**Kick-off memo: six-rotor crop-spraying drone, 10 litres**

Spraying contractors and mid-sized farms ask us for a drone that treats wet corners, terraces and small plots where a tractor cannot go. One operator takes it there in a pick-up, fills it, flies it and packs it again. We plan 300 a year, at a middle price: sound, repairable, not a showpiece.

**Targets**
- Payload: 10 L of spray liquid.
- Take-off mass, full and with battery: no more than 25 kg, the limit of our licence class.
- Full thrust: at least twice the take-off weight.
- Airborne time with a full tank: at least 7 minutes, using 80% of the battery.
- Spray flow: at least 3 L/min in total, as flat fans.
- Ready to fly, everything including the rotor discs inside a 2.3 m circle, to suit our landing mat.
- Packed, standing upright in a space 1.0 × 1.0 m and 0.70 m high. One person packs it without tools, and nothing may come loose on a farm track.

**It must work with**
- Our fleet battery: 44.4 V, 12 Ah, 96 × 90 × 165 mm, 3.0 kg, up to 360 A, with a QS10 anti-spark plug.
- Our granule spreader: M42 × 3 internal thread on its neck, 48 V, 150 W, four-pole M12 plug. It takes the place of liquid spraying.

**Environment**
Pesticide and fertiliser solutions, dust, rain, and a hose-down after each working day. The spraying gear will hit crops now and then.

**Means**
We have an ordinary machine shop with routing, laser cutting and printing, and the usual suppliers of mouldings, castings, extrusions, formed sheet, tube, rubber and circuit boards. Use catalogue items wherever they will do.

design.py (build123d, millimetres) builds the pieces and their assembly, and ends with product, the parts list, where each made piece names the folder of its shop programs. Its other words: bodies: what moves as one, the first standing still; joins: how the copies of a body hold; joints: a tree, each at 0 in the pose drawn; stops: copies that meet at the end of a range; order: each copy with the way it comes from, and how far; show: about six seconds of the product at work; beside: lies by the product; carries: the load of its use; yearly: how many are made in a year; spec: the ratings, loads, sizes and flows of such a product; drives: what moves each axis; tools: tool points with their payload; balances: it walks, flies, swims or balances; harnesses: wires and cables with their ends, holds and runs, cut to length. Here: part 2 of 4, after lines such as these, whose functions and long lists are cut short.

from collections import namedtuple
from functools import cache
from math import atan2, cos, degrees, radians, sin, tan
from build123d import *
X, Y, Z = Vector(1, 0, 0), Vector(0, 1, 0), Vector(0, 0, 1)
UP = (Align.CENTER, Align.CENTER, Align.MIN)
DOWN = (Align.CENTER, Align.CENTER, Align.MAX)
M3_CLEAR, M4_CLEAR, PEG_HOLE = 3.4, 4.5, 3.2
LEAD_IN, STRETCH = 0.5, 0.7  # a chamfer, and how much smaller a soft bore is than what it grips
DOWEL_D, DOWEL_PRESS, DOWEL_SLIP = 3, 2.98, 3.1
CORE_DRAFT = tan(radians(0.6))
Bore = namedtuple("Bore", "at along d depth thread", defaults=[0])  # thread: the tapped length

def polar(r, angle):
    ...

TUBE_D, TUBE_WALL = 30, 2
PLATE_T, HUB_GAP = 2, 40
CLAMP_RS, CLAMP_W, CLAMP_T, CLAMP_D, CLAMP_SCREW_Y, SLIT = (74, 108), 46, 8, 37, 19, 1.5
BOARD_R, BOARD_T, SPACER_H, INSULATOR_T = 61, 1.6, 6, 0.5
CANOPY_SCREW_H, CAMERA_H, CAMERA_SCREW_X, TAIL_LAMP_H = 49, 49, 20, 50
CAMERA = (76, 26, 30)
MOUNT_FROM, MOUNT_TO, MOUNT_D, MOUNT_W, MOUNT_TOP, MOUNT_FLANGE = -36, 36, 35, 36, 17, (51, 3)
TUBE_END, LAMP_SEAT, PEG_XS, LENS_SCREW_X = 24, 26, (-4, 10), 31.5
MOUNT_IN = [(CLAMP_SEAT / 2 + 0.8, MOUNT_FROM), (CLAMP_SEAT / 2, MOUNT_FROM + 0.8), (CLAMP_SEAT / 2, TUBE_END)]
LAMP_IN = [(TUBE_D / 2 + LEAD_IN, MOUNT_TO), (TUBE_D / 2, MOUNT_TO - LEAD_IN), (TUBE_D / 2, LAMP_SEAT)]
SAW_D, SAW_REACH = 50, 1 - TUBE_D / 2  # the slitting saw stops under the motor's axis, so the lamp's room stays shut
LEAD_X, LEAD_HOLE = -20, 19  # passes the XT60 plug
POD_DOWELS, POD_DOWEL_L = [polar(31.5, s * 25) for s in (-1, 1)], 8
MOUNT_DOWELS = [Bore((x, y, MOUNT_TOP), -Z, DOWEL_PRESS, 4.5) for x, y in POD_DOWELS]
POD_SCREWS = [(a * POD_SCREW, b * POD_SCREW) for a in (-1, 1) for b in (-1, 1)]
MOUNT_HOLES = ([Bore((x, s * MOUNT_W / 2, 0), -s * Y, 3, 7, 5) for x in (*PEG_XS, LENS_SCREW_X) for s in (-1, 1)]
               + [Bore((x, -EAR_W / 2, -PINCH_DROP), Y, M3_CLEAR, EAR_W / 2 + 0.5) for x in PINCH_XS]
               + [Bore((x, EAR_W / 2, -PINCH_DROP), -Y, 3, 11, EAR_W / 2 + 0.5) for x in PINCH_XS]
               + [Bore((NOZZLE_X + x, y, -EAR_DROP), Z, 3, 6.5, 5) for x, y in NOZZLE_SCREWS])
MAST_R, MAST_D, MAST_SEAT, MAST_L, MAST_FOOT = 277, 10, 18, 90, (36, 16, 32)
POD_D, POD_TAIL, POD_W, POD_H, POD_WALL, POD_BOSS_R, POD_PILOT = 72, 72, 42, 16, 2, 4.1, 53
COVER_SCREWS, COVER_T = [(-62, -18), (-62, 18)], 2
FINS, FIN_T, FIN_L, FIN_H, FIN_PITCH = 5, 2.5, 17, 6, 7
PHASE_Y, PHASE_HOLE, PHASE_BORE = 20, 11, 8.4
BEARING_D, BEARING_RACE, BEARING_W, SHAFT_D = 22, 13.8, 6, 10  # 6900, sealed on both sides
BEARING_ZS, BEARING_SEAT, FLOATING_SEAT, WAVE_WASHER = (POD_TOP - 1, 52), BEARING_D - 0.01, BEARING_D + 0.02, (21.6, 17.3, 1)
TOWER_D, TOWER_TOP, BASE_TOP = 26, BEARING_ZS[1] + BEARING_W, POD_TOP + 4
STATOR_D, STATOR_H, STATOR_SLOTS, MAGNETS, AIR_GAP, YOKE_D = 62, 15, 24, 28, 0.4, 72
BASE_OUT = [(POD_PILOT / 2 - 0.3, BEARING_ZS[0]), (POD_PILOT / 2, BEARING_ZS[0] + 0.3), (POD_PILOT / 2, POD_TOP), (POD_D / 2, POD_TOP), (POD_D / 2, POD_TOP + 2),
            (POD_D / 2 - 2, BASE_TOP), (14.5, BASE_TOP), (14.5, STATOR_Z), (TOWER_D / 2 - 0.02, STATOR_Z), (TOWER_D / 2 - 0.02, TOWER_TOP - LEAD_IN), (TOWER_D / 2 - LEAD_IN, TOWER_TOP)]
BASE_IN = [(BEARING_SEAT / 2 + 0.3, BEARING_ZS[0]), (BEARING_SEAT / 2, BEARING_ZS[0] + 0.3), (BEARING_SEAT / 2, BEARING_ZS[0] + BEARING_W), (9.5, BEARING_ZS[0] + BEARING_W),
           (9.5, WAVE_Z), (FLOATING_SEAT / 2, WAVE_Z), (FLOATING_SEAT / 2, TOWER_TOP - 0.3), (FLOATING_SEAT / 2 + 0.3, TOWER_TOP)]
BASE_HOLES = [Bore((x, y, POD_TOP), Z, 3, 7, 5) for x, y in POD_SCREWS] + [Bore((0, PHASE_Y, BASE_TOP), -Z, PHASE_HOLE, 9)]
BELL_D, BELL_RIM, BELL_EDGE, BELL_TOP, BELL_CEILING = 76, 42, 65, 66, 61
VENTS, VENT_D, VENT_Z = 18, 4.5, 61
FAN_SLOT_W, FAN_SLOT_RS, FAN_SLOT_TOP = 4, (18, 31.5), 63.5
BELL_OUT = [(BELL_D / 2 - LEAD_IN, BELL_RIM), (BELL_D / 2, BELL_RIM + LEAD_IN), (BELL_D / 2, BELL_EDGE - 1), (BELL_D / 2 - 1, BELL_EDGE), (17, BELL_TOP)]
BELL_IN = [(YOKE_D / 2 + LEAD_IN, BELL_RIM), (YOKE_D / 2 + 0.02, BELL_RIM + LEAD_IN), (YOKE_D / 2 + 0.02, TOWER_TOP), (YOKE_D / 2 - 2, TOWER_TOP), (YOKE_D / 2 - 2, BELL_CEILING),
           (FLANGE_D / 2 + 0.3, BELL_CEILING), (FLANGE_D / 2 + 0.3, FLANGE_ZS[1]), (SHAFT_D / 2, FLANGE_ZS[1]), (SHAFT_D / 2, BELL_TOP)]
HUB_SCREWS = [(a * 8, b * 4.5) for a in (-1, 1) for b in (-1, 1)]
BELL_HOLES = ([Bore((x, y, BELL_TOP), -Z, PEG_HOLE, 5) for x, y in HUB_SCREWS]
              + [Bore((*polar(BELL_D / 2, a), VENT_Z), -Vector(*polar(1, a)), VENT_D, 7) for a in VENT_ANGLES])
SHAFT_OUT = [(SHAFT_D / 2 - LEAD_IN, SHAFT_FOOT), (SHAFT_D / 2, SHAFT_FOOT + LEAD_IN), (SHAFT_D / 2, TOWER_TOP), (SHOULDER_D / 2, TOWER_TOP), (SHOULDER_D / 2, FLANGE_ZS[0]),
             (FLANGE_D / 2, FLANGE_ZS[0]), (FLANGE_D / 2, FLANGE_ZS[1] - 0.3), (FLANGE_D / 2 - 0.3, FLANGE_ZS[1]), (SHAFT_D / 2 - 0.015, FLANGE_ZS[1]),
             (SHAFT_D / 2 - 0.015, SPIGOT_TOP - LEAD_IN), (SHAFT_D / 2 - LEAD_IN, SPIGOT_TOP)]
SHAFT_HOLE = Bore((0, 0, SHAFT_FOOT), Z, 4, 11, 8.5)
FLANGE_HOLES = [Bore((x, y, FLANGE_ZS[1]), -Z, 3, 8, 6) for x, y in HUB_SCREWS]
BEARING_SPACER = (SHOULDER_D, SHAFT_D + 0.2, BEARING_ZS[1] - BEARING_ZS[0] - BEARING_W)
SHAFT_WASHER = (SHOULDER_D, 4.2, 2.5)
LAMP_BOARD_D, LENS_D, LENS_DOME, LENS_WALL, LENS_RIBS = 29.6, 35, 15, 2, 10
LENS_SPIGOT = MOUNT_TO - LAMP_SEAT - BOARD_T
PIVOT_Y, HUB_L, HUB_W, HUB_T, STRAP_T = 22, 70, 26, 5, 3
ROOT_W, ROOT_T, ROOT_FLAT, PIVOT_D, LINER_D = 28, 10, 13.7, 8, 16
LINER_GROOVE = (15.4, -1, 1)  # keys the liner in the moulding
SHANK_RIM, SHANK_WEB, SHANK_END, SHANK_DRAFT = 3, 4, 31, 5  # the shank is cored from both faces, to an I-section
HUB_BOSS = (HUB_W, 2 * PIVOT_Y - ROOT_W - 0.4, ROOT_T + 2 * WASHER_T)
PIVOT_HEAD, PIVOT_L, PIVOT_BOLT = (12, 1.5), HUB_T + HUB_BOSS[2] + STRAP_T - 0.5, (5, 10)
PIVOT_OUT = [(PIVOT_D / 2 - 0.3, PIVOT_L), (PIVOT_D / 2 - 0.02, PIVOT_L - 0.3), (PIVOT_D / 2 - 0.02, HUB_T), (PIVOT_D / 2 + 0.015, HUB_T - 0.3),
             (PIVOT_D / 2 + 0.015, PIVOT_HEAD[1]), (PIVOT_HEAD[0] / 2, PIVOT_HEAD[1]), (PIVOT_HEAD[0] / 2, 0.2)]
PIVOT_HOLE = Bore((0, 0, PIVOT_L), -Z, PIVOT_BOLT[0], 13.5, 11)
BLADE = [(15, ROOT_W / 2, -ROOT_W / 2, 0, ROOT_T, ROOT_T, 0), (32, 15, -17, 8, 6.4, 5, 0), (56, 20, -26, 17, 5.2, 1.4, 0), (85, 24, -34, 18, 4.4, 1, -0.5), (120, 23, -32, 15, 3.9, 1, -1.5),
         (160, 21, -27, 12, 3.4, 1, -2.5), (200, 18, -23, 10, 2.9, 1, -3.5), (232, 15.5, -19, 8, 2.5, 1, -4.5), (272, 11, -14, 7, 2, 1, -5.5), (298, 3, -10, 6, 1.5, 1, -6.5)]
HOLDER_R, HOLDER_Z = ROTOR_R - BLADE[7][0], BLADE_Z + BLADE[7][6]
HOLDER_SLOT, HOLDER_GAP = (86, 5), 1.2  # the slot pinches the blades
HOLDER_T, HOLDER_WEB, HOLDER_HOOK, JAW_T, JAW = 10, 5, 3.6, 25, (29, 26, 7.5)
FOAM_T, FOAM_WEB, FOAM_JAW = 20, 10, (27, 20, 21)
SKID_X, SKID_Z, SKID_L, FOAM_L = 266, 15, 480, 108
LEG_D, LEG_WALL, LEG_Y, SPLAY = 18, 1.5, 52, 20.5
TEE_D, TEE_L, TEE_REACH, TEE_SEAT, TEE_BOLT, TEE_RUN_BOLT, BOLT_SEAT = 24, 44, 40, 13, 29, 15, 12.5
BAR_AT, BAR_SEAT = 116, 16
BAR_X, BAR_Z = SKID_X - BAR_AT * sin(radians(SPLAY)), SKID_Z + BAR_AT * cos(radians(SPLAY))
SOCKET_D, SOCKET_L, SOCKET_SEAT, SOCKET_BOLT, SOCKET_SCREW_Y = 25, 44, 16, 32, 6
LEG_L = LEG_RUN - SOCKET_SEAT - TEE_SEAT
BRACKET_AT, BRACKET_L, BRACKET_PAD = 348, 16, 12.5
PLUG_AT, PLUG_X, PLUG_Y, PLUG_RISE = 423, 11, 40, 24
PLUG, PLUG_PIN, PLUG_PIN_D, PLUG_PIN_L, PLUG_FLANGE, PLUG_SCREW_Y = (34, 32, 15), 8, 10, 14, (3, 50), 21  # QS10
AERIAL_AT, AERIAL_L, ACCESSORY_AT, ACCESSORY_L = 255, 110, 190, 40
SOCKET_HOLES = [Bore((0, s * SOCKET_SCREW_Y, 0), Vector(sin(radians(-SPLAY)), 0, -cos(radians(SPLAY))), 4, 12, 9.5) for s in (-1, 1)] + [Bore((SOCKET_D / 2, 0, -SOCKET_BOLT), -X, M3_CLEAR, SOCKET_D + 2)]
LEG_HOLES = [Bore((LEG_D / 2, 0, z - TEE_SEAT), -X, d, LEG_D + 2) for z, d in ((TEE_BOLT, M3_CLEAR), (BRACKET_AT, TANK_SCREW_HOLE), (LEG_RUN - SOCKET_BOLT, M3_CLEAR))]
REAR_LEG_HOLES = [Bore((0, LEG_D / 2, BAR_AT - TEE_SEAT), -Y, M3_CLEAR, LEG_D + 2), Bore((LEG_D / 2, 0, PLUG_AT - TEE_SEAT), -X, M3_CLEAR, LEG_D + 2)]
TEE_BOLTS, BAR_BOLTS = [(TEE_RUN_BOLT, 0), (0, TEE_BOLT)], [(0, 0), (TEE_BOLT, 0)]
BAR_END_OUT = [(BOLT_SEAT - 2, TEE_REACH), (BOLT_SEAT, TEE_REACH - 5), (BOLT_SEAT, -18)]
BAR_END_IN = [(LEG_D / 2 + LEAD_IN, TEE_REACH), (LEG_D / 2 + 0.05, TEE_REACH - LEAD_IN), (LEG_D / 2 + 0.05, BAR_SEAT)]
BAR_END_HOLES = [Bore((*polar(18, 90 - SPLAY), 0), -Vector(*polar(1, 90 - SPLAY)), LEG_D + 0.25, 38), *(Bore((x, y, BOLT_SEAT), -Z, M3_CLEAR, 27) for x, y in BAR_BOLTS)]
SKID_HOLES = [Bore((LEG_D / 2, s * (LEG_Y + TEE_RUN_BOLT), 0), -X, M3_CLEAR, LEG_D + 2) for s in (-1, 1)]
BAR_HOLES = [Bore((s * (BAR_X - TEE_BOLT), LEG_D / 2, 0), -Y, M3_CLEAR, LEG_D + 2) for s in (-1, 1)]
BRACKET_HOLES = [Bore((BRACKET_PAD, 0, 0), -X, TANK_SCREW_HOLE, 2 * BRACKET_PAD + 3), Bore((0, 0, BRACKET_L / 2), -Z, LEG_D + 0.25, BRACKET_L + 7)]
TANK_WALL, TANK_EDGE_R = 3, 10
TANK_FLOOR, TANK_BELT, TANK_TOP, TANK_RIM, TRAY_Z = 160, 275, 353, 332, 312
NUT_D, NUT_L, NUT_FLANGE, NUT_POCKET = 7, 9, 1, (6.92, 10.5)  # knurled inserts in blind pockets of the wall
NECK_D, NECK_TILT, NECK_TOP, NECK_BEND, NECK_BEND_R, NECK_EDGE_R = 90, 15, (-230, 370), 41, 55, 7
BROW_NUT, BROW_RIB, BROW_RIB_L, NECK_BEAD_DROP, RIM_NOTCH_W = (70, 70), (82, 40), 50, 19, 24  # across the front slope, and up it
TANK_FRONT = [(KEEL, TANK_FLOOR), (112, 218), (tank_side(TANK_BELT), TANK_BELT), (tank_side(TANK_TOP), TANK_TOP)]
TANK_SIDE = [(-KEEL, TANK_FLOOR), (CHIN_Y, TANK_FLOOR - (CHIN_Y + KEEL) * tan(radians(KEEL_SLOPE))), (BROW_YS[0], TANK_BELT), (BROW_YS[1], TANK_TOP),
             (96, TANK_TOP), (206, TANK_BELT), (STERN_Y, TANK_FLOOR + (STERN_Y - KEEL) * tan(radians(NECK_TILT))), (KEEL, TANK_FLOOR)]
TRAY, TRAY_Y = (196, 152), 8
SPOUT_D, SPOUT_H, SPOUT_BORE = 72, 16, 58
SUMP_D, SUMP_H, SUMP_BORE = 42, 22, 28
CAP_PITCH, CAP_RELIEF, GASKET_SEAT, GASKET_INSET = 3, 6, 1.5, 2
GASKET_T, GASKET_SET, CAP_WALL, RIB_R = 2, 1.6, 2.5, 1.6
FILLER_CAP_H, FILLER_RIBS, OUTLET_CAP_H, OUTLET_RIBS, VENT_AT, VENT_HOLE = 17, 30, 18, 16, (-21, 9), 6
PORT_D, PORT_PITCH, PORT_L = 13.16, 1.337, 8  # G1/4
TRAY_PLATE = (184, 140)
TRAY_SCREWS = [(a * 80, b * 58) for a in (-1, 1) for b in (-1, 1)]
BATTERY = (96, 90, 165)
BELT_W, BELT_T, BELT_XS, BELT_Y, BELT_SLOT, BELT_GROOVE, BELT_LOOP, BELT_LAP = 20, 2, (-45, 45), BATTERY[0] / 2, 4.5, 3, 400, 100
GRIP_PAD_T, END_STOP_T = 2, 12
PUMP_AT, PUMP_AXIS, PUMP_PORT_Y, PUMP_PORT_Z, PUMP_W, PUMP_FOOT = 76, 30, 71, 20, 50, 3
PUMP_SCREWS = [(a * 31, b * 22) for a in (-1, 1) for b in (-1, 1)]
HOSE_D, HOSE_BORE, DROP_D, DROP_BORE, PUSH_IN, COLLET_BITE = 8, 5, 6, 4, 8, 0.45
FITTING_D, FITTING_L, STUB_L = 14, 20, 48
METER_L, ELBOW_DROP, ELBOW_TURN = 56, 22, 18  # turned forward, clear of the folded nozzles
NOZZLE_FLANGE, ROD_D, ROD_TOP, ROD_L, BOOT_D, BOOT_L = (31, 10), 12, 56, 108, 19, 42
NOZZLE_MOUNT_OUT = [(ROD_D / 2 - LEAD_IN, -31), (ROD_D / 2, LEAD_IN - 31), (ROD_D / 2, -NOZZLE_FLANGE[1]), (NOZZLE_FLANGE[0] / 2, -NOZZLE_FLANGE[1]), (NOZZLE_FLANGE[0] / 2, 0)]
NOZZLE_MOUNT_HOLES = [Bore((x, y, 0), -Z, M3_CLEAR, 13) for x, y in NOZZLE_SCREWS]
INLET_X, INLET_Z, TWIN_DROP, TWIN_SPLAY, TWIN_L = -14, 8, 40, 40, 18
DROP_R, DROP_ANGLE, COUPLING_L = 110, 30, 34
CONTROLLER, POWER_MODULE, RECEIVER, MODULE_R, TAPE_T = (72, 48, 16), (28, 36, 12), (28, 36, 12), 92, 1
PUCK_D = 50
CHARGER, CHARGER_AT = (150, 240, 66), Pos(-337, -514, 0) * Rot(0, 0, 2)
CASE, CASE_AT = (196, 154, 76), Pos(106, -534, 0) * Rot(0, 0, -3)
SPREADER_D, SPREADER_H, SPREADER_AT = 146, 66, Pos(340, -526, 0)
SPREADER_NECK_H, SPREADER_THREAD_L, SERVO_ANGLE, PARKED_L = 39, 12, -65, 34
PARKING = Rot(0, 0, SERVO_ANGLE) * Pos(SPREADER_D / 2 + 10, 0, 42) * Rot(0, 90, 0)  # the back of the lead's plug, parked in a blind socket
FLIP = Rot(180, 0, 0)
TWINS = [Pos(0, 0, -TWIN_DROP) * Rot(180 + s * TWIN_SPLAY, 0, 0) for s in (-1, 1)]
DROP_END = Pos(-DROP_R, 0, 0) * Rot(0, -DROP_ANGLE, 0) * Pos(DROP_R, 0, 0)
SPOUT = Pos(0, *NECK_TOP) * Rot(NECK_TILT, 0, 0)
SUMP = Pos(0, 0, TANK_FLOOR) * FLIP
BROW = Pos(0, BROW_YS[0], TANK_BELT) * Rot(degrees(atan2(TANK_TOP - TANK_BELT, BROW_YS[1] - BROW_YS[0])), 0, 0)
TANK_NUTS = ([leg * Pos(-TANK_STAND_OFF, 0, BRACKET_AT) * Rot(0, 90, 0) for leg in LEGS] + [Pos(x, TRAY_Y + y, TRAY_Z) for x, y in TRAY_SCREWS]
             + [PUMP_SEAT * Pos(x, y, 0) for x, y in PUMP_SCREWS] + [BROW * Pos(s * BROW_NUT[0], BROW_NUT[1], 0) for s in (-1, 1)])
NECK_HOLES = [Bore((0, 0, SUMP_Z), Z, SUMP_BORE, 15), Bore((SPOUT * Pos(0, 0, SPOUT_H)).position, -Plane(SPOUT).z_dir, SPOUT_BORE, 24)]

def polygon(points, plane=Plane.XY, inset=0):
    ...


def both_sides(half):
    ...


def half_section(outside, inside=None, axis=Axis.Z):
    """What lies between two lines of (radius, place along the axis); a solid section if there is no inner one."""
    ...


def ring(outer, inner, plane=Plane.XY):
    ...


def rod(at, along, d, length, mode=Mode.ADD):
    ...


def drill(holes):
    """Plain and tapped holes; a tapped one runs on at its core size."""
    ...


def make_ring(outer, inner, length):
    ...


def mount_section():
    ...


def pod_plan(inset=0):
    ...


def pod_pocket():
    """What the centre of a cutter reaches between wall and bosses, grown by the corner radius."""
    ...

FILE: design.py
def make_motor_mount():
    with BuildPart() as mount:
        extrude(mount_section(), MOUNT_TO, both=True)
        for seat in (MOUNT_IN, LAMP_IN):
            revolve(half_section(seat, axis=Axis.X), Axis.X, mode=Mode.SUBTRACT)
        with BuildSketch(Plane.XZ), Locations((MOUNT_FROM, SAW_REACH - SAW_D / 2)):
            SlotCenterToCenter(-2 * MOUNT_FROM, SAW_D)
        extrude(amount=SLIT / 2, both=True, mode=Mode.SUBTRACT)
        with BuildSketch(Plane.XY.offset(MOUNT_TOP - MOUNT_FLANGE[1])):
            Rectangle(2 * POD_D, 2 * POD_D)
            Circle(POD_D / 2 + 2, mode=Mode.SUBTRACT)
        extrude(amount=MOUNT_FLANGE[1], mode=Mode.SUBTRACT)
        drill([Bore((x, y, MOUNT_TOP), -Z, M3_CLEAR, 5) for x, y in POD_SCREWS])
        drill([Bore((LEAD_X, 0, MOUNT_TOP), -Z, LEAD_HOLE, 8), *MOUNT_HOLES, *MOUNT_DOWELS])
    return mount.part


POD_HOLES = [Bore((x, y, 0), Z, 3, 9, 7) for x, y in COVER_SCREWS]
POD_DOWEL_HOLES = [Bore((x, y, 0), Z, DOWEL_SLIP, 5) for x, y in POD_DOWELS]
COVER_HOLES = [Bore((x, y, COVER_T), -Z, d, 5) for points, d in ((COVER_SCREWS + POD_SCREWS, M3_CLEAR), (POD_DOWELS, DOWEL_SLIP)) for x, y in points]


def make_pod():
    """The speed controller's housing and heat sink. It opens downward; the motor's base shuts the one hole in its roof."""
    with BuildPart() as pod:
        extrude(pod_plan(), POD_H)
        extrude(pod_pocket(), POD_H - POD_WALL, dir=Z, mode=Mode.SUBTRACT)
        extrude(Pos(0, 0, POD_H) * fin_plan(), FIN_H, dir=Z)
        Hole(POD_PILOT / 2 + 0.05)
        with Locations(*POD_SCREWS):
            Hole(M3_CLEAR / 2)
        drill(POD_HOLES + POD_DOWEL_HOLES)
    return pod.part


def fin_plan():
    with BuildSketch() as plan:
        with Locations((FIN_L / 2 - POD_TAIL, 0)), GridLocations(0, FIN_PITCH, 1, FINS):
            Rectangle(FIN_L, FIN_T)
    return plan.sketch


def make_pod_cover():
    with BuildPart() as cover:
        extrude(pod_plan(), COVER_T)
        with Locations((LEAD_X, 0)):
            Hole(LEAD_HOLE / 2)
        drill(COVER_HOLES)
    return cover.part


def make_motor_base():
    with BuildPart() as base:
        revolve(half_section(BASE_OUT, BASE_IN))
        drill(BASE_HOLES)
    return base.part


def make_lead_bush():
    return make_ring(LEAD_HOLE - 0.1, LEAD_HOLE - 1, 2 * COVER_T - 0.2)


def make_phase_grommet():
    r, bore, length = PHASE_HOLE / 2, PHASE_BORE / 2, BASE_TOP - BEARING_ZS[0]
    with BuildPart() as grommet:
        revolve(half_section([(r + 0.8, -0.6), (r + 0.8, 0), (r, 0), (r, length)], [(r - 0.2, -0.6), (bore, length - 2), (bore, length)]))
    return grommet.part


def make_motor_bell():
    with BuildPart() as bell:
        revolve(half_section(BELL_OUT, BELL_IN))
        with BuildSketch(Plane.XY.offset(BELL_CEILING)), PolarLocations(sum(FAN_SLOT_RS) / 2, VENTS):
            SlotCenterToCenter(FAN_SLOT_RS[1] - FAN_SLOT_RS[0], FAN_SLOT_W)
        extrude(amount=FAN_SLOT_TOP - BELL_CEILING, mode=Mode.SUBTRACT)
        drill(BELL_HOLES)
    return bell.part


def make_motor_shaft():
    with BuildPart() as shaft:
        revolve(half_section(SHAFT_OUT))
        drill([SHAFT_HOLE, *FLANGE_HOLES])
    return shaft.part


def make_wave_washer():
    return make_ring(*WAVE_WASHER)


def make_bearing_spacer():
    return make_ring(*BEARING_SPACER)


def make_shaft_washer():
    return make_ring(*SHAFT_WASHER)


def make_stator():
    with BuildPart() as stator:
        with BuildSketch():
            add(ring(STATOR_D, STATOR_D - 3))
            with PolarLocations(STATOR_D / 2, STATOR_SLOTS, 180 / STATOR_SLOTS):
                Rectangle(5, 1.6, mode=Mode.SUBTRACT)
            add(ring(38, TOWER_D))
        extrude(amount=STATOR_H)
        with Locations((0, 0, STATOR_H / 2)), PolarLocations(24, STATOR_SLOTS):
            Box(11.2, 4.4, STATOR_H + 4)  # a tooth in its coil
    return stator.part


def make_magnet_ring():
    with BuildPart() as magnets:
        with BuildSketch():
            add(ring(YOKE_D, YOKE_D - 4))
            with PolarLocations(STATOR_D / 2 + AIR_GAP, MAGNETS):
                Rectangle(3, 5.6, align=(Align.MIN, Align.CENTER))
        extrude(amount=STATOR_H)
    return magnets.part


def make_lamp_board():
    with BuildPart() as board:
        Cylinder(LAMP_BOARD_D / 2, BOARD_T, align=UP)
    return board.part


LENS_HOLES = [Bore((0, s * TUBE_D / 2, LENS_SCREW_X - MOUNT_TO), -s * Y, PEG_HOLE, 5) for s in (-1, 1)]


def lens_room():
    bore = TUBE_D / 2 - LENS_WALL
    with BuildPart() as room:
        revolve(half_section([(bore, -LENS_SPIGOT), (bore - 1, LENS_DOME - LENS_WALL)]))
        fillet(room.edges().sort_by(Axis.Z)[-1], 7)
    return room.part


def lens_rib():
    with BuildPart() as rib:
        for z, reach, width in ((2, LENS_D / 2 - 0.5, 2), (10, 14.5, 1.2)):
            with BuildSketch(Plane.XY.offset(z)):
                Rectangle(reach, width, align=(Align.MIN, Align.CENTER))
        loft()
    return rib.part


def lens_moulding():
    rib = lens_rib()
    with BuildPart() as lens:
        revolve(half_section([(TUBE_D / 2 - 0.25, -LENS_SPIGOT), (TUBE_D / 2 - 0.1, 0), (LENS_D / 2, 0), (LENS_D / 2 - 0.1, 2), (15, 2), (14, LENS_DOME)]))
        fillet(lens.edges().sort_by(Axis.Z)[-1], 9)
        with PolarLocations(0, LENS_RIBS):
            add(rib)
        add(lens_room(), mode=Mode.SUBTRACT)
    return lens.part


def make_lamp_lens():
    with BuildPart() as lens:
        add(lens_moulding())
        drill(LENS_HOLES)
    return lens.part


def hub_plan():
    with BuildSketch() as plan:
        SlotOverall(HUB_L, HUB_W, rotation=90)
    return plan.sketch


def make_blade_hub():
    """The block between the blades' roots is their stop, folded either way."""
    with BuildPart() as hub:
        extrude(hub_plan(), HUB_T)
        with Locations((0, 0, HUB_T)):
            Box(*HUB_BOSS, align=UP)
        Hole(SHAFT_D / 2)
        with Locations(*HUB_SCREWS):
            Hole(PEG_HOLE / 2)
        with Locations((0, PIVOT_Y), (0, -PIVOT_Y)):
            Hole(PIVOT_D / 2)
            Cylinder(PIVOT_HEAD[0] / 2 + 0.2, PIVOT_HEAD[1], align=UP, mode=Mode.SUBTRACT)
    return hub.part


def make_hub_plate():
    with BuildPart() as strap:
        extrude(hub_plan(), STRAP_T)
        Hole(4)
        with Locations(*HUB_SCREWS):
            Hole(M3_CLEAR / 2)
        with Locations((0, PIVOT_Y), (0, -PIVOT_Y)):
            Hole(PIVOT_D / 2)
    return strap.part


def make_blade_pin():
    with BuildPart() as pin:
        revolve(half_section(PIVOT_OUT))
        drill([PIVOT_HOLE])
    return pin.part


def liner_blank():
    d, start, end = LINER_GROOVE
    with BuildPart() as blank:
        Cylinder(LINER_D / 2, ROOT_T)
        extrude(ring(2 * d, d, Plane.XY.offset(start)), end - start, mode=Mode.SUBTRACT)
    return blank.part


def make_blade_liner():
    with BuildPart() as liner:
        add(liner_blank())
        Hole(PIVOT_D / 2)
    return liner.part


def chord_height(row, y):
    x, lead, trail, pitch, thick, edge, rise = row
    return rise + (y - (lead + trail) / 2) * tan(radians(pitch))


def aerofoil(row):
    """A cambered section with blunt edges, thickest a third of the way back."""
    x, lead, trail, pitch, thick, edge, rise = row
    stations = [(lead + (trail - lead) * u, (thick - edge) * fullness) for u, fullness in ((0, 0), (0.1, 0.65), (0.33, 1), (0.66, 0.65), (1, 0))]
    back = [(y, chord_height(row, y) + edge / 2 + 0.85 * swell) for y, swell in stations]
    face = [(y, chord_height(row, y) - edge / 2 - 0.15 * swell) for y, swell in stations]
    with BuildSketch(Plane.YZ.offset(x)) as section:
        with BuildLine():
            Spline(*back)
            Line(back[-1], face[-1])
            Spline(*face[::-1])
            Line(face[0], back[0])
        make_face()
    return section.sketch


@cache
def make_blade_ccw():
    with BuildPart() as blade:
        loft([aerofoil(row) for row in BLADE])
        with BuildSketch():
            Circle(ROOT_W / 2)
            Rectangle(2 * ROOT_FLAT, 2 * ROOT_W, mode=Mode.INTERSECT)  # a flat for the gate
            Rectangle(BLADE[0][0], ROOT_W, align=(Align.MIN, Align.CENTER))
        extrude(amount=ROOT_T / 2, both=True)
        add(liner_blank(), mode=Mode.SUBTRACT)
        for face in (Plane.XY, Plane(FLIP)):
            with BuildSketch(face.offset(SHANK_WEB / 2)) as core:
                Rectangle(SHANK_END, ROOT_W - 2 * SHANK_RIM, align=(Align.MIN, Align.CENTER))
                Circle(LINER_D / 2 + SHANK_RIM, mode=Mode.SUBTRACT)
                fillet(core.vertices(), 0.6)
            extrude(amount=ROOT_T / 2, taper=-SHANK_DRAFT, mode=Mode.SUBTRACT)
    return blade.part


def make_blade_cw():
    with BuildPart() as blade:
        add(make_blade_ccw())
        mirror(about=Plane.XZ, mode=Mode.REPLACE)
    return blade.part


def blade_cradle(web, hook):
    """A cradle for both folded blades, and a strap over them that is hooked under the cradle's toe."""
    (width, height), gap = HOLDER_SLOT, HOLDER_GAP
    corner = (Align.MIN, Align.MAX)
    with BuildSketch() as parting:
        Rectangle(hook + gap, height + web + gap, align=corner)
        with Locations((0, -gap)):
            Rectangle(hook, height + web - gap, align=corner, mode=Mode.SUBTRACT)
    with BuildSketch() as cradle, Locations((0, HOLDER_Z)):
        RectangleRounded(width + 2 * web, height + 2 * web, 2)
        with Locations((width / 2 + 0.5, height / 2 + web)):
            RectangleRounded(2 * hook + gap - 0.5, height + 3 * web + gap, 3, align=corner)
        Rectangle(width, height, mode=Mode.SUBTRACT)
        with Locations((width / 2, height / 2)):
            add(parting.sketch, mode=Mode.SUBTRACT)
    return cradle.sketch


def jaw_opening(bore, mouth):
    """The undersize seat for the tube, and the flared mouth through which it is pushed on from the side."""
    neck, lip = mouth / 2, mouth / 2 + 14
    with BuildSketch() as opening:
        Circle(bore / 2)
        Polygon((0, -neck), (12, -neck), (44, -lip), (44, lip), (12, neck), (0, neck), align=None)
    return opening.sketch


def make_blade_holder():
    top = HOLDER_Z - HOLDER_SLOT[1]
    with BuildPart() as holder:
        Cylinder(JAW[0] / 2 + JAW[2], JAW_T)
        extrude(blade_cradle(HOLDER_WEB, HOLDER_HOOK), HOLDER_T / 2, both=True)
        for s in (-1, 1):
            extrude(polygon([(s * 15, 14), (s * 40, top), (s * (40 - HOLDER_WEB), top), (s * (15 - HOLDER_WEB), 14)]), HOLDER_T / 2, both=True)
        extrude(jaw_opening(*JAW[:2]), JAW_T, both=True, mode=Mode.SUBTRACT)
    return holder.part


def make_foam_holder():
    with BuildPart() as holder:
        Cylinder(FOAM_JAW[0] / 2 + FOAM_JAW[2], FOAM_T)
        extrude(blade_cradle(FOAM_WEB, FOAM_WEB), FOAM_T / 2, both=True)
        with BuildSketch():
            with Locations((0, 16)):
                RectangleRounded(HOLDER_SLOT[0] - 4, HOLDER_Z - 20, 6, align=(Align.CENTER, Align.MIN))
            SlotCenterPoint((-10, -20), (-18, -30), 34)  # the grip
        extrude(amount=FOAM_T / 2, both=True)
        extrude(jaw_opening(*FOAM_JAW[:2]), FOAM_T, both=True, mode=Mode.SUBTRACT)
    return holder.part


# ---------------------------------------------------------------- landing gear

def make_front_leg(extra=()):
    with BuildPart() as leg:
        extrude(ring(LEG_D, LEG_D - 2 * LEG_WALL), LEG_L)
        drill([*LEG_HOLES, *extra])
    return leg.part


def make_rear_leg():
    return make_front_leg(REAR_LEG_HOLES)


def make_skid():
    with BuildPart() as skid:
        extrude(ring(LEG_D, LEG_D - 2 * LEG_WALL, Plane.XZ), SKID_L / 2, both=True)
        drill(SKID_HOLES)
    return skid.part


def make_cross_bar():
    with BuildPart() as bar:
        extrude(ring(LEG_D, LEG_D - 2 * LEG_WALL, Plane.YZ), BAR_X - BAR_SEAT, both=True)
        drill(BAR_HOLES)
    return bar.part


def make_skid_sleeve():
    return make_ring(2 * SKID_Z, LEG_D - STRETCH, FOAM_L)


SOCKET_IN = [(LEG_D / 2 + LEAD_IN, -SOCKET_L), (LEG_D / 2 + 0.05, LEAD_IN - SOCKET_L), (LEG_D / 2 + 0.05, -SOCKET_SEAT)]
SOCKET_OUT = [(SOCKET_D / 2 - 2, -SOCKET_L), (SOCKET_D / 2, 5 - SOCKET_L), (SOCKET_D / 2, 6)]


def make_leg_socket():
    with BuildPart() as socket:
        revolve(half_section(SOCKET_OUT))
        revolve(half_section(SOCKET_IN), mode=Mode.SUBTRACT)
        split(bisect_by=Plane.XY.rotated((0, SPLAY, 0)), keep=Keep.BOTTOM)
        drill(SOCKET_HOLES)
    return socket.part


def tee_cores():
    """The three drafted bores of a tee: from the middle to each end of its run, and out along its branch, with a ledge for the leg."""
    bore, ways = LEG_D / 2 + 0.08, [(X, 0, TEE_L / 2), (-X, 0, TEE_L / 2), (Y, TEE_SEAT, TEE_REACH)]
    cores = [Solid.make_cone(bore, bore + (end - start) * CORE_DRAFT, end - start, Plane(origin=way * start, z_dir=way)) for way, start, end in ways]
    cores[2] += Solid.make_cone(bore - 1.2, bore - 1, TEE_SEAT, Plane.ZX) - Solid.make_cylinder(bore + 1.5, TEE_L, Plane.YZ.offset(-TEE_L / 2))
    return [(way, end, core) for (way, _, end), core in zip(ways, cores)]


def make_skid_tee():
    with BuildPart() as tee:
        rod((-TEE_L / 2, 0, 0), X, TEE_D, TEE_L)
        rod((0, 0, 0), Y, TEE_D - 0.6, TEE_REACH)
        with Locations(*(Pos(*p) * side * Pos(0, 0, 9) for p in TEE_BOLTS for side in (Pos(), FLIP))):
            Cone(5, 4, BOLT_SEAT - 9, align=UP)
        with Locations(*TEE_BOLTS):
            Hole(M3_CLEAR / 2)
        for _, _, core in tee_cores():
            add(core, mode=Mode.SUBTRACT)
    return tee.part


def make_bar_end():
    with BuildPart() as bar_end:
        revolve(half_section(BAR_END_OUT, axis=Axis.X), Axis.X)
        revolve(half_section(BAR_END_IN, axis=Axis.X), Axis.X, mode=Mode.SUBTRACT)
        drill(BAR_END_HOLES)
    return bar_end.part


def make_tank_bracket():
    with BuildPart() as bracket:
        Box(2 * BRACKET_PAD, 2 * BRACKET_PAD, BRACKET_L)
        drill(BRACKET_HOLES)
    return bracket.part


COLLAR_H, COLLAR_W = 18, 27
PLUG_SCREWS = [(PLUG_Y + s * PLUG_SCREW_Y, -PLUG_RISE) for s in (-1, 1)]
PLUG_HOLDER_BORE = Bore((0, 0, COLLAR_H / 2), -Z, LEG_D + 0.25, COLLAR_H + 7)


def plug_holder_side():
    """A collar round the leg, and behind and above it the socket's frame; z runs down the leg."""
    near, far, top, bottom = COLLAR_W / 2, PLUG_Y + PLUG_FLANGE[1] / 2 + 1, -PLUG_RISE - 11, -PLUG_RISE + 11
    with BuildSketch(Plane.YZ) as side:
        add(polygon([(-near, COLLAR_H / 2), (-near, -COLLAR_H / 2), (near, -COLLAR_H / 2), (near, top), (far, top), (far, bottom), (PLUG_Y, bottom), (near + 2, COLLAR_H / 2)]))
        fillet(side.vertices(), 3.2)
    return side.sketch


def plug_window():
    with BuildSketch(Plane.YZ) as window:
        with Locations((PLUG_Y, -PLUG_RISE)):
            RectangleRounded(PLUG[1] + 0.3, PLUG[2] + 0.3, 3.5)  # QS10 shell
    return window.sketch


def make_plug_holder():
    with BuildPart() as holder:
        extrude(plug_holder_side(), TEE_D / 2, both=True)
        extrude(plug_window(), TEE_D, both=True, mode=Mode.SUBTRACT)
        drill([PLUG_HOLDER_BORE, *(Bore((TEE_D / 2, y, z), -X, M3_CLEAR, TEE_D) for y, z in [(0, 0), *PLUG_SCREWS])])
    return holder.part


# ---------------------------------------------------------------- tank

def rounded_block(front, side, radius, grow):
    """What a front and a side outline have in common, with all edges rounded, and grown all round."""
    with BuildPart() as block:
        extrude(polygon(front, Plane.XZ, radius), 400, both=True)
        extrude(polygon(side, Plane.YZ, radius), 400, both=True, mode=Mode.INTERSECT)
        offset(amount=radius + grow, kind=Kind.ARC)
    return block.part


def neck_path():
    """From the filler's shoulder down and back into the tank."""
    with BuildLine() as path:
        top = PolarLine(NECK_TOP, 20, NECK_TILT - 90)
        knee = Vector(top @ 1) + Vector(*polar(NECK_BEND_R, NECK_TILT))
        bend = CenterArc(knee, NECK_BEND_R, NECK_TILT + 180, NECK_BEND)
        PolarLine(bend @ 1, 125, NECK_TILT + NECK_BEND - 90)
    return Plane.YZ * path.wire()


def tank_neck(inset):
    with BuildPart() as neck:
        with BuildSketch(Plane(SPOUT * Rot(0, 0, 90))):
            Circle(NECK_D / 2 - inset)
        sweep(path=neck_path())
        if inset:
            with Locations(SPOUT * Pos(0, 0, -inset)):
                Cylinder(NECK_D, SPOUT_H, align=UP, mode=Mode.SUBTRACT)
        fillet(neck.faces().filter_by(GeomType.PLANE).sort_by(Axis.Z)[-1].edges(), NECK_EDGE_R - inset)
    return neck.part


def cushion(place, size, radius, grow):
    with BuildPart() as block:
        with Locations(place):
            Box(*(side + 2 * grow for side in size))
        fillet(block.edges(), radius + grow)
    return block.part


def nut_pocket(grow):
    with BuildPart() as pocket:
        Cylinder(NUT_POCKET[0] / 2 + grow, NUT_POCKET[1] + grow, align=DOWN)
        if grow:
            fillet(pocket.edges().sort_by(Axis.Z)[0], grow)
    return pocket.part


@cache
def tank_body(inset):
    """The tank's skin, or the room inset under it."""
    w, front, rear, high = TRAY[0] / 2, TRAY_Y - TRAY[1] / 2, TRAY_Y + TRAY[1] / 2, TANK_TOP + 30
    tray = rounded_block(both_sides([(w, TRAY_Z), (w + 5, high)]), [(front, TRAY_Z - 9), (rear, TRAY_Z - 9), (rear + 6, high + 9), (front - 6, high + 9)], 5, inset)
    saddle = rounded_block(both_sides([(w - 12, TANK_RIM), (w + 12, high)]), [(-135, TRAY_Z), (200, TRAY_Z), (200, high + 9), (-135, high + 9)], 5, inset)
    with BuildPart() as body:
        add(rounded_block(both_sides(TANK_FRONT), TANK_SIDE, TANK_EDGE_R, -inset))
        add([tray, saddle], mode=Mode.SUBTRACT)
        fillet(body.edges(Select.NEW), 6 - inset)
        add(tank_neck(inset))
        fillet(body.edges(Select.NEW), 8 + inset)
        for place, bore, length in ((SPOUT, SPOUT_BORE, SPOUT_H), (SUMP, SUMP_BORE, SUMP_H)):
            with Locations(place * Pos(0, 0, -2 * TANK_WALL)):
                Cylinder(bore / 2 + TANK_WALL - inset, length + 2 * TANK_WALL - inset, align=UP)
            if inset:
                fillet(body.edges(Select.NEW), inset)
        with Locations(SPOUT * Pos(0, 0, -NECK_BEAD_DROP)):
            Torus(NECK_D / 2 - 5, 6 - inset)
        add([cushion(BROW * Pos(x, y, -5.5), (14, BROW_RIB_L, 14), 6.5, -inset) for x, y in both_sides([BROW_RIB])])
        add([cushion(Pos(x, TRAY_Y, TRAY_Z), (BELT_W + 8, 2 * BELT_Y + 16, 2 * BELT_GROOVE), 2.5, inset) for x in BELT_XS], mode=Mode.SUBTRACT)
        add(cushion(Pos(0, rear + 40, TANK_RIM + 7), (RIM_NOTCH_W, 120, 40), 5, inset), mode=Mode.SUBTRACT)
        pocket = nut_pocket(inset)
        with Locations(*TANK_NUTS):
            add(pocket, mode=Mode.SUBTRACT)
    return body.part


def make_tank():
    with BuildPart() as tank:
        add(tank_body(0))
        add(tank_body(TANK_WALL), mode=Mode.SUBTRACT)
        drill(NECK_HOLES)
    return tank.part


def collar_outline(thread, length):
    """It ends short of the neck's lip, on which the gasket seals."""
    return [(thread / 2, 0), (thread / 2, length - 1.5), (thread / 2 - 1, length - 0.5)]

def threaded_collar(thread, length, bore):
    """The neck's thread is a ring, spin-welded round it outside the wetted wall"""
    with BuildPart() as collar:
        revolve(half_section(collar_outline(thread, length)))
        Hole(bore / 2 + TANK_WALL)
    return collar.part


def make_filler_collar():
    return threaded_collar(SPOUT_D, SPOUT_H, SPOUT_BORE)


def make_sump_collar():
    return threaded_collar(SUMP_D, SUMP_H, SUMP_BORE)


def cap_skin(thread, height, ribs):
    """The outside of a ribbed cap that opens downward; its sealing face is z = 0."""
    r = thread / 2 + CAP_WALL
    with BuildPart() as cap:
        revolve(half_section([(r + RIB_R + 0.2, CAP_WALL - height), (r + RIB_R + 0.1, CAP_WALL - height + 2), (r + 0.5, CAP_WALL - height + 2), (r, CAP_WALL)]))
        fillet(cap.edges().sort_by(Axis.Z)[-1], 2)
        with Locations((0, 0, CAP_WALL - height)), PolarLocations(r, ribs, 180 / ribs):
            Cone(RIB_R, 1, height - 3, align=UP)
    return cap.part


def cap_bore(thread, height):
    """The thread, and above it the gasket's seat."""
    r = thread / 2
    return half_section([(r, -height), (r, -GASKET_SEAT), (r - GASKET_INSET, -GASKET_SEAT), (r - GASKET_INSET, 0)])


def make_filler_cap():
    with BuildPart() as cap:
        add(cap_skin(SPOUT_D, FILLER_CAP_H, FILLER_RIBS))
        revolve(cap_bore(SPOUT_D, FILLER_CAP_H), mode=Mode.SUBTRACT)
        with Locations(VENT_AT):
            Hole(VENT_HOLE / 2)
    return cap.part


def outlet_cap_skin():
    with BuildPart() as skin:
        add(cap_skin(SUMP_D, OUTLET_CAP_H, OUTLET_RIBS))
        Cone(PORT_D / 2 + 3.5, PORT_D / 2 + 3.2, PORT_L, align=UP)
    return skin.part


def make_outlet_cap():
    with BuildPart() as cap:
        add(outlet_cap_skin())
        revolve(cap_bore(SUMP_D, OUTLET_CAP_H), mode=Mode.SUBTRACT)
        Hole(PORT_D / 2)
    return cap.part


def make_filler_gasket():
    return make_ring(SPOUT_D - 2 * GASKET_INSET, SPOUT_BORE, GASKET_T)


def make_outlet_gasket():
    return make_ring(SUMP_D - 2 * GASKET_INSET, SUMP_BORE, GASKET_T)


def make_battery_plate():
    with BuildPart() as plate:
        with BuildSketch():
            RectangleRounded(*TRAY_PLATE, 6)
            with Locations(*((x, s * (BELT_Y + BELT_SLOT / 2)) for s in (-1, 1) for x in BELT_XS)):
                SlotOverall(BELT_W + 6, BELT_SLOT, mode=Mode.SUBTRACT)
        extrude(amount=PLATE_T)
        with Locations(*TRAY_SCREWS):
            Hole(M4_CLEAR / 2)
    return plate.part


def make_battery_pad():
    with BuildPart() as pad:
        with BuildSketch():
            RectangleRounded(BATTERY[2] - 5, BATTERY[0] - 6, 5)
        extrude(amount=GRIP_PAD_T)
    return pad.part


def battery_stop_plan():
    """Cups one end of the pack."""
    with BuildSketch() as plan:
        with Locations((TRAY_PLATE[0] / 2, 0)):
            RectangleRounded(20, TRAY_PLATE[1] - 8, 6, align=(Align.MAX, Align.CENTER))
        RectangleRounded(BATTERY[2] + 2, BATTERY[0] + 2, 4, mode=Mode.SUBTRACT)
    return plan.sketch


END_STOP_HOLES = [Bore((x, y, END_STOP_T), -Z, M4_CLEAR, END_STOP_T + 3) for x, y in TRAY_SCREWS if x > 0]


def make_battery_stop():
    with BuildPart() as stop:
        extrude(battery_stop_plan(), END_STOP_T)
        drill(END_STOP_HOLES)
    return stop.part


def make_battery_strap():
    """Closed to a loop of 400 with a lap of 100, and folded flat over the empty tray. Pack, pad and plate take 380."""
    low, fold = PLATE_T + GRIP_PAD_T, 15
    middle, top = low + 2 * BELT_T + 1, low + 2 * BELT_T + 2
    reach = fold + (BELT_LOOP / 2 - 2 * BELT_Y - top) / 2
    loop = both_sides([(BELT_Y, 0), (BELT_Y, low), (fold, low), (fold, middle), (reach, middle), (reach, top)])
    with BuildPart() as strap:
        with BuildSketch(Plane.YZ) as band:
            add(polygon(loop, inset=-BELT_T))
            fillet([v for v in band.vertices() if abs(v.X) > BELT_Y], BELT_T)
            add(polygon(loop), mode=Mode.SUBTRACT)
            with Locations((0, top + BELT_T)):
                Rectangle(BELT_LAP, 2 * BELT_T)
        extrude(amount=BELT_W / 2, both=True)
    return strap.part


# ---------------------------------------------------------------- spray line

def make_nozzle_mount():
    with BuildPart() as mount:
        revolve(half_section(NOZZLE_MOUNT_OUT))
        drill(NOZZLE_MOUNT_HOLES)
    return mount.part


def make_rod_boot():
    return make_ring(BOOT_D, ROD_D - STRETCH, BOOT_L)


def make_nozzle_rod():
    return make_ring(ROD_D, ROD_D - 2, ROD_L)


def make_hose_stub():
    return make_ring(HOSE_D, HOSE_BORE, STUB_L)


def make_drop_hose():
    with BuildPart() as hose:
        revolve(ring(DROP_D, DROP_BORE), Axis((-DROP_R, 0, 0), -Y), DROP_ANGLE)
        extrude(ring(DROP_D, DROP_BORE), -PUSH_IN)
        extrude(ring(DROP_D, DROP_BORE, Plane(DROP_END)), PUSH_IN)
    return hose.part


def push_in(ports, d=FITTING_D):
    """Push-in ports (root, way, length, hose), each with its release collar, socket and passage."""
    for root, way, length, hose in ports:
        rod(root, way, d, length - 4)
        rod(root, way, hose + 2, length)
        rod(Vector(root) + way * (length - 2), way, d - 1, 2)
    for root, way, length, hose in ports:
        rod(Vector(root) - way * 2, way, HOSE_BORE - 0.5 * (way.Z != 0), length + 2, Mode.SUBTRACT)
        rod(Vector(root) + way * length, -way, hose - COLLET_BITE, PUSH_IN, Mode.SUBTRACT)


def make_coupling():
    with BuildPart() as coupling:
        push_in([((0, 0, COUPLING_L / 2), s * Z, COUPLING_L / 2, DROP_D) for s in (-1, 1)], FITTING_D - 3)
    return coupling.part


WYE_PITCH = 15


def make_wye(branch=HOSE_D):
    with BuildPart() as wye:
        with BuildSketch():
            SlotCenterToCenter(WYE_PITCH, FITTING_D + 1, rotation=90)
        extrude(amount=4, both=True)
        push_in([((0, 0, 0), -Z, FITTING_L, HOSE_D)] + [((0, s * WYE_PITCH / 2, 0), Z, FITTING_L, branch) for s in (-1, 1)])
        Box(4, WYE_PITCH, 3, mode=Mode.SUBTRACT)
    return wye.part


def make_elbow_stud():
    """The elbow swivels on this stud, so the outlet cap unscrews with the plumbing left on."""
    with BuildPart() as stud:
        revolve(half_section([(5, -14), (5, 0), (PORT_D / 2, 0), (PORT_D / 2, PORT_L - 1)]))
        with BuildSketch():
            RegularPolygon(8.5, 6, major_radius=False)
        extrude(amount=-6)
        Hole(3.5)
    return stud.part


def make_outlet_elbow():
    with BuildPart() as elbow:
        revolve(half_section([(8, -ELBOW_DROP - 9), (8, -6)]))
        fillet(elbow.edges().sort_by(Axis.Z)[0], 1.5)
        push_in([((0, 0, -ELBOW_DROP), -X, FITTING_L, HOSE_D)])
        revolve(half_section([(3.5, -ELBOW_DROP - 3), (3.5, -14), (5, -14), (5, 0)]), mode=Mode.SUBTRACT)
    return elbow.part


def make_pump_fitting():
    with BuildPart() as fitting:
        Cylinder(PORT_D / 2, PORT_L - 1, align=DOWN)
        with BuildSketch():
            RegularPolygon(8.5, 6, major_radius=False)
        extrude(amount=9)
        push_in([((0, 0, 0), Z, FITTING_L, HOSE_D)])
        Hole(HOSE_BORE / 2)
    return fitting.part


def make_flow_meter():
    with BuildPart() as meter:
        Cylinder(16, 24, rotation=(90, 0, 0))
        fillet(meter.edges().filter_by(GeomType.CIRCLE), 2)
        Box(14, 14, 19, align=UP)
        push_in([((0, 0, 0), s * X, METER_L / 2, HOSE_D) for s in (-1, 1)])
        Cylinder(11, 12, rotation=(90, 0, 0), mode=Mode.SUBTRACT)
    return meter.part


def make_strainer():
    with BuildPart() as strainer:
        revolve(half_section([(SUMP_BORE / 2, 0), (SUMP_BORE / 2, 4), (11, 30)]))
        revolve(half_section([(SUMP_BORE / 2 - 1.5, 0), (10, 28.5)]), mode=Mode.SUBTRACT)
        with Locations((0, 0, 15)), PolarLocations(12, 12):
            Box(8, 1.5, 21, mode=Mode.SUBTRACT)
    return strainer.part


def make_vent_valve():
    with BuildPart() as valve:
        revolve(half_section([(VENT_HOLE / 2 - 0.5, -6), (VENT_HOLE / 2 + 0.8, -CAP_WALL), (VENT_HOLE / 2 + 0.25, -CAP_WALL), (VENT_HOLE / 2 + 0.25, 0), (7, 0), (6, 2.5)],
                             [(1, -6), (1, 1), (2.5, 2.5)]))
    return valve.part


def make_pump():
    with BuildPart() as pump:
        rod((0, -33, PUMP_AXIS), Y, PUMP_W - 2, 65)
        fillet(pump.edges().sort_by(Axis.Y)[0], 4)
        with BuildSketch():
            RectangleRounded(76, 58, 6)
        extrude(amount=PUMP_FOOT)
        with Locations(*PUMP_SCREWS):
            Hole(M4_CLEAR / 2)
        Box(26, 56, 10, align=UP)
        with BuildSketch(Plane.XZ.offset(-30)), Locations((0, PUMP_AXIS)):
            RectangleRounded(PUMP_W, PUMP_W + 2, 7)
        extrude(amount=-50)
        with BuildSketch(Plane.XZ.offset(-80)):
            with Locations((0, PUMP_PORT_Z)):
                RectangleRounded(26, 30, 5)
            with Locations((0, 46)):
                SlotOverall(34, 14)
        extrude(amount=-10)
        for x, z in ((-20, 9), (20, 9), (-20, 35), (20, 35), (-20, 51), (20, 51)):
            rod((x, 80, z), Y, 5.5, 2)  # the head's screws
        rod((0, -28, PUMP_AXIS), Y, 32, 82, Mode.SUBTRACT)
        rod((0, -31, PUMP_AXIS), Y, 6.05, 89, Mode.SUBTRACT)
        rod((0, 42, PUMP_AXIS), Z, 2, PUMP_W, Mode.SUBTRACT)  # weep hole
        rod((-PUMP_W / 2, PUMP_PORT_Y, PUMP_PORT_Z), X, HOSE_D, PUMP_W, Mode.SUBTRACT)
        drill([Bore((s * PUMP_W / 2, PUMP_PORT_Y, PUMP_PORT_Z), -s * X, PORT_D, PORT_L) for s in (-1, 1)])
    return pump.part


def make_pump_rotor():
    with BuildPart() as rotor:
        rod((0, -30.9, 0), Y, 6, 88.8)
        rod((0, -22, 0), Y, 30, 46)
        rod((1.5, 38, 0), Y, 22, 8)  # the eccentric that strokes the diaphragm
    return rotor.part


def make_nozzle_body():
    """Twin body with an anti-drip valve; the rod's end is z = 0."""
    with BuildPart() as body:
        revolve(half_section([(7, -TWIN_DROP - 8), (13, -TWIN_DROP - 2), (13, -30), (8, -27), (8, -20), (10, -18), (10, -2), (8, 0), (8, 12)]))
        rod((0, 0, -10), -X, 15, 22)
        rod((-20, 0, -10), -X, 22, 9)
        rod((0, 0, 8), X, 5, 12)  # the head of the screw at the rod's socket
        push_in([((INLET_X, 0, -10), Z, INLET_Z + 10, DROP_D)], 11)
        with Locations(*TWINS):
            Cylinder(7, TWIN_L + 6, align=UP)
        with Locations(*TWINS):
            Cylinder(1.8, TWIN_L + 6, align=UP, mode=Mode.SUBTRACT)
        rod((0, 0, 0), Z, ROD_D + 0.1, 12, Mode.SUBTRACT)
        rod((0, 0, -10), -X, DROP_BORE, 16, Mode.SUBTRACT)
        rod((0, 0, -7), -Z, HOSE_BORE, TWIN_DROP - 5, Mode.SUBTRACT)
    return body.part


def make_nozzle_cap():
    """Winged bayonet cap with its flat-fan tip."""
    with BuildPart() as cap:
        revolve(half_section([(10, -2), (10, 8), (7.5, 10), (7.5, 14), (4.5, 14), (4, 18)]))
        with Locations((0, 0, 3)):
            Box(29, 3, 10)
        revolve(half_section([(7, -2), (7, 6), (1.8, 6), (0.8, 18)]), mode=Mode.SUBTRACT)
        with Locations((0, 0, 18)):
            Box(10, 1, 3, mode=Mode.SUBTRACT)
    return cap.part


# ---------------------------------------------------------------- bought electrics

def make_module(size, radius=3):
    with BuildPart() as module:
        with BuildSketch():
            RectangleRounded(*size[:2], radius)
        extrude(amount=size[2])
        chamfer(module.edges().group_by(Axis.Z)[-1], 1)
    return module.part


def make_controller_pad():
    with BuildPart() as pad:
        with BuildSketch():
            RectangleRounded(CONTROLLER[0] - 4, CONTROLLER[1] - 4, 3)
        extrude(amount=TAPE_T)
    return pad.part


def plug_section(x, inset=0):
    with BuildSketch(Plane.YZ.offset(x)) as section:
        RectangleRounded(PLUG[1] - 2 * inset, PLUG[2] - 2 * inset, 3.5 - inset)
    return section.sketch


def make_pin_shell(length):
    """QS10: two pins in a shroud that opens toward +x."""
    with BuildPart() as shell:
        extrude(plug_section(0), length / 2, both=True)
        extrude(plug_section(length / 2, 1.2), -PLUG_PIN_L, mode=Mode.SUBTRACT)
        for s in (-1, 1):
            rod((length / 2 - PLUG_PIN_L, s * PLUG_PIN, 0), X, PLUG_PIN_D, PLUG_PIN_L - 1)
    return shell.part


def make_main_socket():
    with BuildPart() as socket:
        with BuildSketch(Plane.YZ.offset(TEE_D / 2 - PLUG_X)):
            RectangleRounded(PLUG_FLANGE[1], PLUG[2] + 4, 3.5)
            RectangleRounded(*PLUG[1:], 3.5, mode=Mode.SUBTRACT)
            with GridLocations(2 * PLUG_SCREW_Y, 0, 2, 1):
                Circle(M3_CLEAR / 2, mode=Mode.SUBTRACT)
        extrude(amount=PLUG_FLANGE[0])
        add(make_pin_shell(PLUG[0]))
    return socket.part


def make_battery_plug():
    """QS10: the live half, whose nose goes into the shroud and over the pins."""
    with BuildPart() as plug:
        extrude(plug_section(-PLUG[0] / 2), PLUG[0] - PLUG_PIN_L)
        extrude(plug_section(PLUG[0] / 2, 1.3), -PLUG_PIN_L)
        drill([Bore((PLUG[0] / 2, s * PLUG_PIN, 0), -X, PLUG_PIN_D, PLUG_PIN_L) for s in (-1, 1)])
    return plug.part


def make_aerial():
    """A sleeve dipole that hangs from its foot"""
    with BuildPart() as aerial:
        revolve(half_section([(3.5, -AERIAL_L), (4.5, -28), (FITTING_D / 2, -24), (FITTING_D / 2, -2), (3, 0)]))
        fillet(aerial.edges().sort_by(Axis.Z)[0], 2.5)
    return aerial.part


def make_spreader_socket():
    """M12, four poles, with its cap on"""
    with BuildPart() as socket:
        revolve(half_section([(7.5, -ACCESSORY_L), (7.5, 12 - ACCESSORY_L), (FITTING_D / 2, 12 - ACCESSORY_L), (FITTING_D / 2, -6), (4, 0)]))
    return socket.part


CAMERA_LAMP_X = 25


def make_camera():
    with BuildPart() as camera:
        with BuildSketch():
            RectangleRounded(*CAMERA[:2], 10)
        extrude(amount=CAMERA[2])
        fillet(camera.edges().group_by(Axis.Z)[-1], 3)
        with BuildSketch(), Locations((0, CAMERA[1] / 2)):
            SlotOverall(44, 5)
        extrude(amount=CAMERA[2] - 3)  # brow
        drill([Bore((x, 0, CAMERA[2]), -Z, 13, 3) for x in (-CAMERA_LAMP_X, 0, CAMERA_LAMP_X)])
        rod((0, 0, CAMERA[2] - 3), Z, 9, 2.5)
        drill([Bore((s * CAMERA_SCREW_X, 0, 0), Z, 3, 8, 7) for s in (-1, 1)])
    return camera.part


def make_camera_lamp():
    with BuildPart() as lamp:
        Cylinder(6.5, 4, align=UP)
        fillet(lamp.edges().sort_by(Axis.Z)[-1], 2)
    return lamp.part


def make_tail_lamp():
    with BuildPart() as lamp:
        revolve(half_section([(3.95, -3), (3.95, 0), (8, 0), (8, 7)]))
        fillet(lamp.edges().sort_by(Axis.Z)[-1], 4)
    return lamp.part


def make_antenna_base():
    with BuildPart() as base:
        revolve(half_section([(7, -10), (8, -2), (PUCK_D / 2 - 2, 1), (PUCK_D / 2, 4)]))
        Cylinder(MAST_D / 2 + 0.05, 10, align=DOWN, mode=Mode.SUBTRACT)
    return base.part


def make_antenna_dome():
    with BuildPart() as dome:
        revolve(half_section([(PUCK_D / 2, 4), (PUCK_D / 2, 11)]))
        fillet(dome.edges().sort_by(Axis.Z)[-1], 5)
    return dome.part


# ---------------------------------------------------------------- bought units on the floor

def make_battery():
    width, depth, height = BATTERY
    with BuildPart() as pack:
        Box(*BATTERY, align=UP)
        fillet(pack.edges(), 5)
        with BuildSketch(Plane.XZ.offset(-2)), Locations((2, height - 2)):
            Ellipse(42, 82)
            Ellipse(40, 80, mode=Mode.SUBTRACT)
        extrude(amount=-16)  # carrying loop
    return pack.part


def make_battery_top():
    with BuildPart() as top:
        with BuildSketch():
            RectangleRounded(66, 56, 18)
        extrude(amount=10)
        fillet(top.edges().group_by(Axis.Z)[-1], 6)
    return top.part


PANEL_DROP, PANEL_RUN = 22, 64


def make_charger():
    width, depth, height = CHARGER
    with BuildPart() as charger:
        with Locations((0, PANEL_RUN / 2, 0)):
            Box(width, depth - PANEL_RUN, height, align=UP)
        fillet(charger.edges().filter_by(Axis.Y), 7)
        with BuildSketch(Plane.YZ), Locations((PANEL_RUN / 2, height)):
            RectangleRounded(160, 32, 12)
            RectangleRounded(136, 22, 8, mode=Mode.SUBTRACT)
        extrude(amount=10, both=True)  # handle
        with Locations((0, PANEL_RUN / 2, height + 16)), GridLocations(0, 128, 1, 2):
            Cylinder(4, 2)  # its screws
        with Locations((0, PANEL_RUN / 2, height)), GridLocations(width - 24, 0, 2, 1):
            Box(1.5, depth, 2, mode=Mode.SUBTRACT)  # seams of the lid
        with Locations((0, PANEL_RUN / 2, height / 2)), GridLocations(width, 10, 2, 12):
            Box(4, 4, 34, mode=Mode.SUBTRACT)  # vents
    return charger.part


def make_charger_panel():
    width, depth, height = CHARGER
    front = -depth / 2
    with BuildPart() as panel:
        extrude(polygon([(front, 0), (front + PANEL_RUN, 0), (front + PANEL_RUN, height), (front, height - PANEL_DROP)], Plane.YZ), width / 2, both=True)
        slope = Plane(origin=(0, front + PANEL_RUN / 2, height - PANEL_DROP / 2), x_dir=X, z_dir=(0, -PANEL_DROP, PANEL_RUN))
        with Locations(slope.location * Pos(0, 12, 0)), GridLocations(72, 0, 2, 1):
            Box(44, 20, 3, mode=Mode.SUBTRACT)  # displays
        with Locations(slope.location * Pos(0, -16, 0)), GridLocations(22, 0, 6, 1):
            Cylinder(5, 3)  # keys
        with Locations((0, front, 14)), GridLocations(64, 0, 2, 1):
            Box(36, 8, 7, mode=Mode.SUBTRACT)  # balance sockets
        with Locations((0, front, 23)):
            Box(width, 2, 1.5, mode=Mode.SUBTRACT)  # seam
        with Locations((0, front, 32)), GridLocations(116, 0, 2, 1):
            Box(22, 6, 11)  # XT90 outputs
    return panel.part


def make_radio_case():
    width, depth, height = CASE
    with BuildPart() as case:
        with BuildSketch():
            RectangleRounded(width, depth, 24)
        extrude(amount=height)
        fillet(case.edges().filter_by(Plane.XY), 12)
        for z in (height / 2 - 7, height / 2 + 4):
            with BuildSketch(Plane.XY.offset(z)):
                RectangleRounded(width + 3, depth + 3, 25.5)
            extrude(amount=3)  # piping beside the zip
        with Locations((26 - width / 2, depth / 2 - 20, height)):
            Box(16, 12, 3)  # tag
    return case.part


DISC_Z, GATE_Z, SPINDLE_D = 12, 54, 8


def make_spreader_body():
    r = SPREADER_D / 2
    with BuildPart() as body:
        revolve(half_section([(r - 4, 0), (r, 3), (r, 10)]))
        revolve(half_section([(r, 28), (r, 38), (r - 3, 40), (r - 3, SPREADER_H - 8), (r - 10, SPREADER_H)]))
        with Locations((0, 0, 8)), PolarLocations(r - 6, 4, 45):
            Cylinder(4, 22, align=UP)
        with Locations((0, 0, 38)), PolarLocations(r - 7, 8, 22.5):
            Cylinder(6, SPREADER_H - 38, align=UP)
        with Locations((0, 0, SPREADER_H)), PolarLocations(r - 18, 4, SERVO_ANGLE + 45):
            Cylinder(3, 1.5, align=UP)  # the lid's screws
        with Locations(Rot(0, 0, SERVO_ANGLE) * Pos(r - 9, 0, 30)):
            Box(30, 36, SPREADER_H - 29, align=UP)  # the gate's servo
        with Locations(PARKING):
            Cylinder(FITTING_D / 2, PARKED_L, align=DOWN, mode=Mode.SUBTRACT)
        rod((0, 0, GATE_Z), Z, 78, SPREADER_H, Mode.SUBTRACT)
        with Locations((0, 0, 26)), PolarLocations(24, 3):
            Cylinder(10, SPREADER_H, align=UP, mode=Mode.SUBTRACT)
        Cylinder(SPINDLE_D / 2, GATE_Z + 4, align=UP)
        for z in (DISC_Z - 2.1, DISC_Z + 12.1, GATE_Z + 2.2):
            rod((0, 0, z), Z, 14, 2)
    return body.part


def make_spreader_neck():
    """Screws on to the sump in place of the outlet cap: M42 x 3"""
    top, seat = SPREADER_NECK_H, SPREADER_NECK_H - SPREADER_THREAD_L
    with BuildPart() as neck:
        revolve(half_section([(46, 0), (46, 4), (24, 22), (24, top - 3), (25, top - 3), (25, top)],
                             [(40, 0), (40, 4), (SUMP_BORE / 2 + 1, seat - 3), (SUMP_BORE / 2 + 1, seat), (SUMP_D / 2, seat), (SUMP_D / 2, top)]))
    return neck.part


def make_spreader_plug():
    """M12, four poles"""
    with BuildPart() as plug:
        revolve(half_section([(6, -PARKED_L), (6, 9 - PARKED_L), (FITTING_D / 2, 9 - PARKED_L), (FITTING_D / 2, -3), (4, 0)]))
        rod((0, 0, -PARKED_L), Z, 8.5, 8, Mode.SUBTRACT)
        with Locations((0, 0, 8 - PARKED_L)), PolarLocations(2.5, 4):
            Cylinder(0.5, 6, align=DOWN)
    return plug.part


def make_spreader_disc():
    with BuildPart() as disc:
        Cylinder(SPREADER_D / 2 - 13, 2, align=UP)
        Cylinder(9, 12, align=UP)
        with PolarLocations(33, 6):
            Box(50, 2, 11, align=UP)
        Hole(SPINDLE_D / 2 + 0.05)
    return disc.part


def make_spreader_gate():
    with BuildPart() as gate:
        Cylinder(38, 2, align=UP)
        Hole(SPINDLE_D / 2 + 0.05)
        with PolarLocations(24, 3, 60):
            Hole(10)
    return gate.part


# ---------------------------------------------------------------- standard parts

def key_socket(top, across, depth):
    with BuildSketch(Plane.XY.offset(top)) as hexagon:
        RegularPolygon(across / 2, 6, major_radius=False)
    extrude(hexagon.sketch, -depth, mode=Mode.SUBTRACT)
